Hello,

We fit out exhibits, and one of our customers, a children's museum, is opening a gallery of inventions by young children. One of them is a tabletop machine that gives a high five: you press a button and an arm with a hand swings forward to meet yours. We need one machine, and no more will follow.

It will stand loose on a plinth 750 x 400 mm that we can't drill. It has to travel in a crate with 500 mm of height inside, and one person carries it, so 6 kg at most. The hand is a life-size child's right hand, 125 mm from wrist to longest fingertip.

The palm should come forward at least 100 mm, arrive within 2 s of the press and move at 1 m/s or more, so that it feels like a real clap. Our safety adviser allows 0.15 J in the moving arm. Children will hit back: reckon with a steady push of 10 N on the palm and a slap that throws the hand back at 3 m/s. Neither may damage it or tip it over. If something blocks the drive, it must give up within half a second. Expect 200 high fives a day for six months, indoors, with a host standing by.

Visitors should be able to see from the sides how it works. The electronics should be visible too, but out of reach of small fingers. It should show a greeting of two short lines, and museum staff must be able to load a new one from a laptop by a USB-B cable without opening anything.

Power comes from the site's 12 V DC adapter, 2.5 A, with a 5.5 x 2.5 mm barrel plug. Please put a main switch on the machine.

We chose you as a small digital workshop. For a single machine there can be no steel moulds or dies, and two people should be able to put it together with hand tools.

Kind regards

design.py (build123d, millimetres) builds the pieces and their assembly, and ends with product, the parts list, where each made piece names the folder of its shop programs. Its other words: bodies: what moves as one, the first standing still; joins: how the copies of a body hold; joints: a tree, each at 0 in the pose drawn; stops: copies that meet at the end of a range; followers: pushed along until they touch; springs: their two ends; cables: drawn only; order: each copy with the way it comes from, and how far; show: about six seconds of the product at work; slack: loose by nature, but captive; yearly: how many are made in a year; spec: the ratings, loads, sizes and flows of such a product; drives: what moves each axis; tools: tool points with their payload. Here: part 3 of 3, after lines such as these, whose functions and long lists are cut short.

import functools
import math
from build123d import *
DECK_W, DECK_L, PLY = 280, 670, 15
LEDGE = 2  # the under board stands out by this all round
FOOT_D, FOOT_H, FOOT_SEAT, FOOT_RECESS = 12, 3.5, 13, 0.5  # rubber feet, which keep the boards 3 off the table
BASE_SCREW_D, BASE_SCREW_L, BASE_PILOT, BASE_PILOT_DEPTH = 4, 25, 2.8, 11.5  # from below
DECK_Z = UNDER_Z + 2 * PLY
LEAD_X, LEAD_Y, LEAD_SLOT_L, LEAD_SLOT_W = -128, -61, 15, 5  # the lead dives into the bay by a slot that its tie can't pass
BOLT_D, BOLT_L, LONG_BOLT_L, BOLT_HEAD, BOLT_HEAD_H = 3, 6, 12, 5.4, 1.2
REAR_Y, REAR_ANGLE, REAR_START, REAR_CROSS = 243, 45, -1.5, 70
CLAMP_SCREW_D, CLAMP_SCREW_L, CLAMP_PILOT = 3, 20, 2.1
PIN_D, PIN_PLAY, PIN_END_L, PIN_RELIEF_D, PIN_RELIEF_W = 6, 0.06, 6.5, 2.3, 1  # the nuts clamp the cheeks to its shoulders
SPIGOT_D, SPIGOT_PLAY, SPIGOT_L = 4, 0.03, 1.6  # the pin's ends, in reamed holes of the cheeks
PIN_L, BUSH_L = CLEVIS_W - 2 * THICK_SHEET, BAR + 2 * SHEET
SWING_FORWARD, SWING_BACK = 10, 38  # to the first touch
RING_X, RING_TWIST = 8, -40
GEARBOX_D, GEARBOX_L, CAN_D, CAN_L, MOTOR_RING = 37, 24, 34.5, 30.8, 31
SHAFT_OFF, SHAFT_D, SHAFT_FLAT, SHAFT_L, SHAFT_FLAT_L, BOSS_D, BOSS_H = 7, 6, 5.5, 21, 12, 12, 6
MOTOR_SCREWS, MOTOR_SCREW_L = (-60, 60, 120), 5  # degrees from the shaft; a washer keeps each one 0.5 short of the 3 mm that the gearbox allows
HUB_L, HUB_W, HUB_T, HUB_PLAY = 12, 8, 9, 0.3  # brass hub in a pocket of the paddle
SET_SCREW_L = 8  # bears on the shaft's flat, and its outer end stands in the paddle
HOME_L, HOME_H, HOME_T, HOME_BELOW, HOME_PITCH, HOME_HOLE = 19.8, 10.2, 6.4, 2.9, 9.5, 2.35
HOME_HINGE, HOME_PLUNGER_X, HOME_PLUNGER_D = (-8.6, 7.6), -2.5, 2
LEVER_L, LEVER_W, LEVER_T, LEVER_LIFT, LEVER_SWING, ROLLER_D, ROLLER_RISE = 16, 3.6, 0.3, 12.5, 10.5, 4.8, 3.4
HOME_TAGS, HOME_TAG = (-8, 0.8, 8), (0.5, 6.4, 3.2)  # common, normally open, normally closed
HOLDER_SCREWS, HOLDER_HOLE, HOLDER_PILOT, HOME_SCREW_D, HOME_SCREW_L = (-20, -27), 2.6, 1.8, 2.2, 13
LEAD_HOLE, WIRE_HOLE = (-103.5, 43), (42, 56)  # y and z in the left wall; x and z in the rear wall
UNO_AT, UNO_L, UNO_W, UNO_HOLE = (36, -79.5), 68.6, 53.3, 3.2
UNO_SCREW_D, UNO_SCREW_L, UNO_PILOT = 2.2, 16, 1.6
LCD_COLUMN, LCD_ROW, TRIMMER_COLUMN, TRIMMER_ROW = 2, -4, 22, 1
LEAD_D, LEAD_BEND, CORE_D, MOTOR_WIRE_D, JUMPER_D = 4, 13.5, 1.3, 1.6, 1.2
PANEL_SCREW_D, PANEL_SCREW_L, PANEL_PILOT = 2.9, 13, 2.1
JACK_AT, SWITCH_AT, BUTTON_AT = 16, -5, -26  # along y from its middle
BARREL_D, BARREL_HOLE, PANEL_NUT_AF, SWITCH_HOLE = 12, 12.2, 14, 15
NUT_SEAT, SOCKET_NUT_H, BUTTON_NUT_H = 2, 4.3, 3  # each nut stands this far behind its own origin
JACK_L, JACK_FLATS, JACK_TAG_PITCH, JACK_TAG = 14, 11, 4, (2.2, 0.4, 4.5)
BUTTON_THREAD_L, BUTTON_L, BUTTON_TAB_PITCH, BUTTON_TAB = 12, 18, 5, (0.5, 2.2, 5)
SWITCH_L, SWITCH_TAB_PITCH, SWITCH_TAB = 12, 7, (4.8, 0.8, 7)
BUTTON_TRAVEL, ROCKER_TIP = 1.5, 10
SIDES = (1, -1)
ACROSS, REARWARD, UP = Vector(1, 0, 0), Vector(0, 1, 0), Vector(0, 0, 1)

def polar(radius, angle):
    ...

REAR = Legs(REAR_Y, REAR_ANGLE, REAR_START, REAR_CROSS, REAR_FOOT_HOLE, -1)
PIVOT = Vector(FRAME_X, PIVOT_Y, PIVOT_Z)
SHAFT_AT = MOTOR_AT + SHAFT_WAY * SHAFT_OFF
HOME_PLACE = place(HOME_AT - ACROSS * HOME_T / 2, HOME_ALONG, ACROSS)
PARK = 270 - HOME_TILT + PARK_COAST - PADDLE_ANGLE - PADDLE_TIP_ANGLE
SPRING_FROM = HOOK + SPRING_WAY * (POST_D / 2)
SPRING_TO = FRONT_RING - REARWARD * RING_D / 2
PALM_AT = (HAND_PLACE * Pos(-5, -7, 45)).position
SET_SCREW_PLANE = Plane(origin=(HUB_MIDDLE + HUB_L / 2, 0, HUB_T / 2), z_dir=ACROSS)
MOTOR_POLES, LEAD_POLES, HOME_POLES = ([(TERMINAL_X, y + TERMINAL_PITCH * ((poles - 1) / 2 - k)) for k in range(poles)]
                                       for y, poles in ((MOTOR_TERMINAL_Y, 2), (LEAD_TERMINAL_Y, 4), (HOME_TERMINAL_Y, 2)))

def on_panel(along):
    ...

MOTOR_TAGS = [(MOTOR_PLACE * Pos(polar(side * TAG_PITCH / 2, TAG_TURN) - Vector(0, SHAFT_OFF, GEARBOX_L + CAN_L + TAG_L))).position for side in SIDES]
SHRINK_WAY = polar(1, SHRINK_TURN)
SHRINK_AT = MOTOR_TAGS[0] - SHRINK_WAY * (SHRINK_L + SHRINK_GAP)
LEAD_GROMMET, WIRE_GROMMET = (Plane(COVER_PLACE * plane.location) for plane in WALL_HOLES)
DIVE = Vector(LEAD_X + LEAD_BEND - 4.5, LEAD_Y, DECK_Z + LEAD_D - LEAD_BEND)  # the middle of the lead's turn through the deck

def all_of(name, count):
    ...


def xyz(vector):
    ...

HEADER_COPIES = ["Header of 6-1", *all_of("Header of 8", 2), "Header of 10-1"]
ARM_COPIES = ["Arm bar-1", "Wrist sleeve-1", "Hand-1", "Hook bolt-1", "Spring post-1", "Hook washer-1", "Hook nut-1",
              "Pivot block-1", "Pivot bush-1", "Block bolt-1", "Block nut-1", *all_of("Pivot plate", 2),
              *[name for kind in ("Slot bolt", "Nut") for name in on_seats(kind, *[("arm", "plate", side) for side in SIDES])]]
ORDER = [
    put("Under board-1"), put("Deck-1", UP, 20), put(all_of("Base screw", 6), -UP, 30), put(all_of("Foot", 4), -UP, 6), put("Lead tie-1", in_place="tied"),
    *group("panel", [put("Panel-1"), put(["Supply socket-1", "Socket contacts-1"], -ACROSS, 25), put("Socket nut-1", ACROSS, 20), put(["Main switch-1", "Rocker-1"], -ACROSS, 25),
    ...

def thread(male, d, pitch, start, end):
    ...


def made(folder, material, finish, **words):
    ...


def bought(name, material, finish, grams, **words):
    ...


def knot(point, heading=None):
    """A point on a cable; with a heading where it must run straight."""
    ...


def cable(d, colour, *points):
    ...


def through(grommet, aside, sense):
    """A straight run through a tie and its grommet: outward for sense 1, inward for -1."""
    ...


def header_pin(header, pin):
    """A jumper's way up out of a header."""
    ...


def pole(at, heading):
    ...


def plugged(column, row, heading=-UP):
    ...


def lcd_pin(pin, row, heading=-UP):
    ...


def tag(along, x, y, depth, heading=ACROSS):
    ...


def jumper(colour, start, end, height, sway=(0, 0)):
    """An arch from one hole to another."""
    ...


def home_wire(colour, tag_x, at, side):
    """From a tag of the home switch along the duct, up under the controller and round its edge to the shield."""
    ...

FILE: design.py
def wiring():
    red, black, green, blue = "#d8232f", "black", "#0f8272", "#1b4a9c"
    low = DECK_Z + LEAD_D / 2 + 0.4
    lead = [knot(DIVE + Vector(10, 0, -LEAD_BEND), -ACROSS), knot(DIVE - UP * LEAD_BEND, -ACROSS), knot(DIVE - ACROSS * LEAD_BEND, UP), knot(DIVE + UP * LEAD_BEND, ACROSS),
            knot((-96, LEAD_Y, low), ACROSS), knot((-75, -82, low), -REARWARD), *through(LEAD_GROMMET, 0, -1),
            knot((-26, LEAD_HOLE[0], low), ACROSS), knot((UNO_AT[0], LEAD_HOLE[0], low), ACROSS)]
    jack, switch, button = JACK_L + JACK_TAG[2], SWITCH_L + SWITCH_TAB[2], BUTTON_L + BUTTON_TAB[2]
    cores = [(red, tag(SWITCH_AT, 0, SWITCH_TAB_PITCH / 2, switch), (-100, -80, 12)), (black, tag(JACK_AT, 0, -JACK_TAG_PITCH, jack), (-102, -70, 16)),
             ("yellow", tag(BUTTON_AT, BUTTON_TAB_PITCH / 2, 0, button), (-97, -88, 15)), ("white", tag(BUTTON_AT, -BUTTON_TAB_PITCH / 2, 0, button), (-95, -90, 18))]
    cables = [cable(LEAD_D, black, *lead), cable(CORE_D, red, tag(JACK_AT, 0, 0, jack), knot((-112, -88, 20), -REARWARD), tag(SWITCH_AT, 0, -SWITCH_TAB_PITCH / 2, switch, -ACROSS))]
    for (colour, start, turn), at in zip(cores, LEAD_POLES):
        end = pole(at, -ACROSS)
        cables.append(cable(CORE_D, colour, start, knot(turn, REARWARD), *lead, knot((UNO_AT[0] + 10, end[0].Y, low + 10), UP), knot(end[0] + ACROSS * 16, -ACROSS), end))
    out = [through(WIRE_GROMMET, side * MOTOR_WIRE_D / 2, 1) for side in SIDES]
    cables += [
        cable(MOTOR_WIRE_D, red, pole(MOTOR_POLES[0], ACROSS), knot((34, -93, 55), ACROSS), *out[0], (24, -58, 52), (0, -53, 57), (-21, -53, 69), (-40, -46, 79), (-58, -34, 88),
              (-77, -15, 91), knot(SHRINK_AT, SHRINK_WAY), knot(MOTOR_TAGS[0], SHRINK_WAY)),
        cable(MOTOR_WIRE_D, black, pole(MOTOR_POLES[1], ACROSS), knot((33, -90.5, 55), ACROSS), *out[1], (18, -59, 57), (-6, -48, 62), (-22, -40, 76), (-42, -24, 84), (-64, 0, 88),
              (-82, 26, 96), knot(MOTOR_TAGS[1], ACROSS)),
    ]
    cables += [home_wire(colour, x, at, side) for colour, x, at, side in zip((black, blue), HOME_TAGS, HOME_POLES[::-1], SIDES)]
    for pin, lcd in zip(range(5, -1, -1), (4, 6, 11, 12, 13, 14)):  # D2 to D7
        (plug, start), end = header_pin(2, pin), lcd_pin(lcd, -2)
        cables.append(cable(JUMPER_D, green, plug, start, knot(start[0] + Vector(10, 2, 9), ACROSS), knot(start[0] + Vector(25, -6, 6), Vector(0, -1, -0.5)),
                            knot(end[0] + Vector(3, 6, 13), Vector(-1, -1.2, -1)), end))
    return cables + [
        cable(JUMPER_D, red, *header_pin(0, 4), knot((-2, -90, 68), -REARWARD), (-6, -120, 68), (-20, -146, 66), lcd_pin(2, -2)),
        cable(JUMPER_D, red, *header_pin(0, 1), knot((6, -90, 68), -REARWARD), (12, -114, 67), (20, -136, 62), plugged(TRIMMER_COLUMN - 1, 3)),
        cable(JUMPER_D, black, *header_pin(0, 5), knot((-6, -90, 67), -REARWARD), (-24, -112, 64), (-33, -140, 58), lcd_pin(1, -2)),
        cable(JUMPER_D, green, *header_pin(3, 3), knot((20, -129, 70), ACROSS), (52, -130, 63), (61, -146, 52), knot((46, -161, 48), -ACROSS), plugged(28, -2)),
        jumper(red, lcd_pin(2, -1, UP), lcd_pin(15, -2), 39, (-6, 12)),
        jumper(black, lcd_pin(1, -1, UP), lcd_pin(5, -2), 16),
        jumper(black, lcd_pin(5, -1, UP), lcd_pin(16, -2), 22),
        jumper(black, plugged(28, -1, UP), plugged(TRIMMER_COLUMN + 1, 3), 18),
        jumper(blue, plugged(TRIMMER_COLUMN, 3, UP), lcd_pin(3, -2), 20, (0, 4)),
    ]


PROFILE, STAINLESS = ("aluminium 6063-T6", "anodised aluminium"), ("stainless steel 304", "stainless steel")
RED_PRINT, WHITE_PRINT = ("PETG", "#f02a1c plastic"), ("PLA", "#f4f1e8 plastic")
MOTOR_NAME = "gear motor 37 mm, 12 V, 60 rpm, 0.5 N m"
UNO_NAME = "Arduino Uno R3 controller module, 7 to 12 V, 0.6 W"
LCD_NAME = "character LCD module 1602, 16 x 2, 80 x 36, 5 V"
TRIMMER_NAME = "trimmer potentiometer 10k with spindle, 0.1 W"
SOCKET_NAME = "DC barrel socket, panel 5.5 x 2.5, M12, 24 V 5 A"
SWITCH_NAME = "round rocker switch, hole 15, on-off, 3 A 250 V"
BUTTON_NAME = "panel push button 12 mm, momentary, raised, 2 A"
HOME_NAME = "subminiature microswitch with lever, roller, 20 x 10, 5 A, solder"
TIE_NAME = "nylon cable tie, 2.5 wide, 80 N, tail cut off"
LONG_BOLT = bought("MakerBeam square head bolt M3x12", *STAINLESS, 0.85, threads=[thread(True, BOLT_D, 0.5, (0, 0, 0), (0, 0, LONG_BOLT_L))])
M3_NUT = {"bought": "ISO4032 M3", "finish": "stainless steel"}

product = {
    "name": "High five machine",
    "yearly": 1,
    "pieces": {
        "Under board": made("under_board", "plywood", "maple"),
        "Deck": made("deck", "plywood", "maple"),
        "Rail": made("rail", *PROFILE),
        "Front leg": made("front_leg", *PROFILE),
        "Rear leg": made("rear_leg", *PROFILE),
        "Top bar": made("top_bar", *PROFILE),
        "Cross member": made("cross_member", *PROFILE),
        "Arm bar": made("arm_bar", *PROFILE),
        "Front foot bracket": made("front_foot_bracket", *STAINLESS),
        "Rear foot bracket": made("rear_foot_bracket", *STAINLESS),
        "Knee bracket": made("knee_bracket", *STAINLESS),
        "Corner bracket": made("corner_bracket", *STAINLESS),
        "Motor bracket": made("motor_bracket", *STAINLESS),
        "Cheek": made("cheek", *STAINLESS),
        "Stop bar": made("stop_bar", *STAINLESS),
        "Stop pad": made("stop_pad", "rubber NR", "black rubber"),
        "Pivot block": made("pivot_block", "aluminium 6061-T6", "aluminium"),
        "Pivot plate": made("pivot_plate", *STAINLESS),
        "Panel": made("panel", *STAINLESS),
        "Pivot pin": made("pivot_pin", "alloy steel 42CrMo4", "blackened steel",
                          threads=[thread(True, BOLT_D, 0.5, (0, 0, side * (PIN_L / 2 + SPIGOT_L + PIN_RELIEF_W)), (0, 0, side * (PIN_L / 2 + PIN_END_L))) for side in SIDES]),
        "Pivot bush": made("pivot_bush", "phosphor bronze", "bronze"),
        "Pivot spacer": made("pivot_spacer", "acetal (POM)", "grey plastic"),
        "Spring": made("spring", "spring steel", "dark steel"),
        "Spring post": made("spring_post", "brass C360", "brass"),
        "Paddle": made("paddle", *RED_PRINT),
        "Paddle hub": made("paddle_hub", "brass C360", "brass", threads=[thread(False, BOLT_D, 0.5, SET_SCREW_PLANE.origin, (SHAFT_D / 2, 0, HUB_T / 2))]),
        "Switch holder": made("switch_holder", "PETG", "black plastic"),
        "USB tunnel": made("usb_tunnel", "PETG", "black plastic"),
        "Rail clamp": made("rail_clamp", *RED_PRINT),
        "Hand": made("hand", *WHITE_PRINT),
        "Wrist sleeve": made("wrist_sleeve", *WHITE_PRINT),
        "Cover": made("cover", "PETG", "clear"),
        "Motor shield": made("motor_shield", "FR4", "red"),
        "Slot bolt": bought("MakerBeam square head bolt M3x6", *STAINLESS, 0.55, threads=[thread(True, BOLT_D, 0.5, (0, 0, 0), (0, 0, BOLT_L))]),
        "Hook bolt": LONG_BOLT,
        "Block bolt": LONG_BOLT,
        "Nut": M3_NUT,
        "Hook nut": M3_NUT,
        "Block nut": M3_NUT,
        "Pin nut": M3_NUT,
        "Hook washer": bought("large or penny washer ISO7093 M3.5, 11 x 0.8, zinc steel", "mild steel", "zinc steel", 0.53),
        "Washer": {"bought": "ISO7089 M3", "finish": "stainless steel"},
        "Motor washer": {"bought": "ISO7089 M3", "finish": "stainless steel"},
        "Motor screw": {"bought": f"ISO7380 M3x{MOTOR_SCREW_L}", "finish": "blackened steel"},
        "Set screw": {"bought": f"ISO4026 M3x{SET_SCREW_L}"},
        "Base screw": {"bought": f"WOOD {BASE_SCREW_D}x{BASE_SCREW_L}"},
        "Clamp screw": {"bought": f"WOOD {CLAMP_SCREW_D}x{CLAMP_SCREW_L}"},
        "Panel screw": {"bought": f"TAPPING {PANEL_SCREW_D}x{PANEL_SCREW_L}"},
        "Controller screw": {"bought": f"TAPPING {UNO_SCREW_D}x{UNO_SCREW_L}"},
        "Switch screw": {"bought": f"TAPPING {HOME_SCREW_D}x{HOME_SCREW_L}"},
        "Holder screw": {"bought": f"TAPPING {HOME_SCREW_D}x{HOME_SCREW_L}"},
        "Foot": {"bought": f"FOOT {FOOT_D}x{FOOT_H}"},
        "Staple": bought("staple 53/8, crown 11.4 x leg 8, fine wire", "zinc steel", "zinc steel", 0.09),
        "Spacer": bought("round spacer M3 x 6, bore 3.2, outside 6, nylon", "pa6", "natural white nylon", 0.138),
        "Home switch": bought(HOME_NAME, "pbt", "black plastic", 1.3),
        "Home lever": bought(HOME_NAME, "stainless spring steel 301", "stainless steel", 0.25),
        "Home terminals": bought(HOME_NAME, "brass", "nickel", 0.28),
        "Wire sleeve": bought("heat-shrink sleeve 3.2, 2 to 1, cut to length", "polyolefin", "black plastic", 0.05),
        "Grommet": bought("silicone grommet for an 8 mm hole, 8 x 5, 1 mm panel", "silicone", "clear", 0.4, flexible=True),
        "Lead tie": bought(TIE_NAME, "pa66", "natural white nylon", 0.15),
        "Wire tie": bought(TIE_NAME, "pa66", "natural white nylon", 0.15),
        "Key ring": bought("split key ring 25, inside 21, wire 2 x 1.4, 6.5 kg", "spring steel, nickel plated", "nickel", 2.8),
        "Gear motor": bought(MOTOR_NAME, "steel", "zinc steel", 158, threads=[
            thread(False, BOLT_D, 0.5, (p.X, p.Y - SHAFT_OFF, 0), (p.X, p.Y - SHAFT_OFF, -3)) for p in (polar(MOTOR_RING / 2, 30 + 60 * k) for k in range(6))]),
        "Motor shaft": bought(MOTOR_NAME, "steel", "steel", 7),
        "Controller board": bought(UNO_NAME, "glass-filled epoxy board", "#14506e plastic", 13),
        "Controller sockets": bought(UNO_NAME, "pbt", "black plastic", 8),
        "Controller USB": bought(UNO_NAME, "brass", "nickel", 4),
        "Header of 6": bought("stacking header 1x6, 2.54 mm pitch, 3 A", "pbt", "black plastic", 0.6),
        "Header of 8": bought("stacking header 1x8, 2.54 mm pitch, 3 A", "pbt", "black plastic", 0.8),
        "Header of 10": bought("stacking header 1x10, 2.54 mm pitch, 3 A", "pbt", "black plastic", 1),
        "Breadboard": bought("solderless breadboard, 300 points, self-adhesive", "ABS", "white plastic", 26),
        "Display header": bought("pin header 1x16, 2.54 mm pitch, straight", "pbt", "black plastic", 1),
        "Display board": bought(LCD_NAME, "glass-filled epoxy board", "#2f7a45 plastic", 9.7),
        "Display bezel": bought(LCD_NAME, "mild steel", "black paint", 8),
        "Display screen": bought(LCD_NAME, "glass", "#1546f0 plastic", 14.7),
        "Display light": bought(LCD_NAME, "acrylic", "white plastic", 0.5),
        "Trimmer": bought(TRIMMER_NAME, "pbt", "#1d5c96 plastic", 0.8),
        "Trimmer knob": bought(TRIMMER_NAME, "pa6", "white plastic", 0.5),
        "Supply socket": bought(SOCKET_NAME, "pa6, glass-filled", "black plastic", 2.01, threads=[thread(True, BARREL_D, 1, (0, 0, -JACK_L), (0, 0, 0))]),
        "Socket contacts": bought(SOCKET_NAME, "brass, nickel-plated", "nickel", 0.55),
        "Socket nut": bought(SOCKET_NAME, "brass, nickel-plated", "nickel", 2.07, threads=[thread(False, BARREL_D, 1, (0, 0, -NUT_SEAT), (0, 0, -NUT_SEAT - SOCKET_NUT_H))]),
        "Main switch": bought(SWITCH_NAME, "pa6", "black plastic", 2.5),
        "Rocker": bought(SWITCH_NAME, "pc", "black plastic", 0.6),
        "Button body": bought(BUTTON_NAME, *STAINLESS, 5, threads=[thread(True, BARREL_D, 0.75, (0, 0, 0), (0, 0, -BUTTON_THREAD_L))]),
        "Start button": bought(BUTTON_NAME, *STAINLESS, 0.8),
        "Button nut": bought(BUTTON_NAME, "nickel brass", "nickel", 1.1, threads=[thread(False, BARREL_D, 0.75, (0, 0, -NUT_SEAT), (0, 0, -NUT_SEAT - BUTTON_NUT_H))]),
    },
    "bodies": {"frame": ["Deck-1"], "arm": ARM_COPIES, "paddle": ["Motor shaft-1", "Paddle-1", "Paddle hub-1", "Set screw-1"], "button": ["Start button-1"], "rocker": ["Rocker-1"],
               "rings": all_of("Key ring", 2), "lever": ["Home lever-1"]},
    "joins": [
        ["Deck-1", "Under board-1", "glue"], ["Hand-1", "Arm bar-1", "glue"], ["Wrist sleeve-1", "Arm bar-1", "glue"],
        ["USB tunnel-1", "Deck-1", "glue"],
        ["Breadboard-1", "Deck-1", "glue"], *[[name, "Under board-1", "glue"] for name in all_of("Foot", 4)],  # by their own adhesive backs
        ["Paddle hub-1", "Paddle-1", "glue"], ["Pivot bush-1", "Pivot block-1", "press"],
        *[[name, "Stop bar-1", "glue"] for name in all_of("Stop pad", 2) + all_of("Cheek", 2)],
        ["Main switch-1", "Panel-1", "snap"], ["Key ring-2", "Key ring-1", "linked"],
        *[[name, "Cover-1", "snap"] for name in all_of("Grommet", 2)],  # squeezed through, until the groove sits on the wall
        *[[name, "Motor shield-1", "solder"] for name in HEADER_COPIES], ["Display header-1", "Display board-1", "solder"],
        *[[name, "Controller sockets-1", "press"] for name in HEADER_COPIES],  # plugged into sprung contacts, and pulled out by hand
        ["Display header-1", "Breadboard-1", "press"], ["Trimmer-1", "Breadboard-1", "press"],  # plugged likewise
    ],
    "joints": [
        {"name": "paddle", "type": "hinge", "on": "frame", "moves": "paddle", "at": xyz(SHAFT_AT), "axis": [1, 0, 0]},
        {"name": "arm", "type": "hinge", "on": "frame", "moves": "arm", "at": xyz(PIVOT), "axis": [1, 0, 0], "range": [-SWING_BACK, SWING_FORWARD]},
        {"name": "rings", "type": "hinge", "on": "frame", "moves": "rings", "at": xyz(REAR.at(REAR_CROSS, RING_X)), "axis": [1, 0, 0], "slack": True},
        {"name": "home lever", "type": "hinge", "on": "frame", "moves": "lever", "at": xyz((HOME_PLACE * Pos(*HOME_HINGE, HOME_T / 2)).position), "axis": [-1, 0, 0], "range": [0, LEVER_SWING]},
        {"name": "start", "type": "slide", "on": "frame", "moves": "button", "at": xyz(on_panel(BUTTON_AT).position), "axis": [1, 0, 0], "range": [0, BUTTON_TRAVEL]},
        {"name": "main switch", "type": "hinge", "on": "frame", "moves": "rocker", "at": xyz(on_panel(SWITCH_AT).position), "axis": [0, -1, 0], "range": [0, 2 * ROCKER_TIP]},
    ],
    # The range ends where the block touches a pad; the arm rests 0.1 degree further, a throw runs on by 3 and a slap by 4
    "stops": [{"joint": "arm", "at": SWING_FORWARD, "between": ["Pivot block-1", "Stop pad-1"]},
              {"joint": "arm", "at": -SWING_BACK, "between": ["Pivot block-1", "Stop pad-2"]}],
    "followers": [{"joint": "arm", "between": ["Arm bar-1", "Paddle-1"], "toward": 1}, {"joint": "home lever", "between": ["Home lever-1", "Paddle-1"], "toward": -1}],
    "springs": [{"copy": "Spring-1", "from": ["arm", xyz(SPRING_FROM)], "to": ["rings", xyz(SPRING_TO)]}],
    # The bridge leaves the motor 10 V, and its current limit holds it to its rated torque, 11 N at the paddle's tip. Cocking the arm takes 0.07 N m.
    "drives": [{"joint": "paddle", "by": ["Gear motor-1", "Motor shaft-1"], "rated": 0.5, "peak": 0.5, "speed": 290, "brake": False}],
    "tools": [{"on": "Hand-1", "at": xyz(PALM_AT), "payload_kg": 0}],
    # 12 V, 0.75 A at most, from a plug-in adapter of 2.5 A: socket, main switch (also the stop), red and black cores of the lead, 1.1 A fuse on the shield.
    #   It feeds the shield's L298P bridge and, through the stacking headers, the controller's VIN.
    # 5 V, 0.1 A, from the controller's regulator: the bridge's logic, the display and its trimmer, by jumpers to the breadboard.
    # Gear motor, 0.2 A running and held to 0.65 A when blocked: bridge A (D11 to D13), red and black wires of 0.5 mm2. Its current is read at A0.
    #   The controller cuts the drive after 0.1 s over 0.4 A, or if the home switch hasn't closed within 2 s.
    # Home switch: black and blue wires of 0.25 mm2, to ground and D8. At power-up and after each press the paddle runs until it closes, and is braked.
    #   The machine waits with the paddle pointing down and the arm on its front pad, so that a slap doesn't reach the gearbox.
    # Start button: yellow and white cores of the lead, to D9; both inputs use the controller's pull-ups. Display: six green jumpers from D2 to D7.
    "cables": wiring(),
    "order": ORDER,
    "show": [{"move": {"main switch": 2 * ROCKER_TIP}, "seconds": 0.2}, {"light": True, "seconds": 0.2}, {"move": {"paddle": round(PARK)}, "seconds": 1.7, "steady": True},
             {"move": {"start": BUTTON_TRAVEL}, "seconds": 0.3}, {"move": {"start": 0}, "seconds": 0.2}, {"move": {"paddle": round(PARK) + 360}, "seconds": 2.5, "steady": True},
             {"move": {"start": BUTTON_TRAVEL}, "seconds": 0.3}, {"move": {"start": 0}, "seconds": 0.2}, {"move": {"paddle": round(PARK) + 720}, "seconds": 1.3, "steady": True}],
    "spec": {"grams": 4600,
             "size": [DECK_L + 2 * LEDGE, None, 420], "volts": 12, "watts": 9,
             "work": [{"drive": "paddle", "by": "motor", "out": "arm", "travel": 44, "newtons": 500, "rated": 500}],
             "loads": [{"on": "Hand-1", "newtons": 10, "way": [0, 1, 0], "at": xyz(PALM_AT)},  # a push on the palm
                       {"joint": "arm", "newton_metres": 7}]},  # the blow of a slap of 3 m/s on the back stop
}
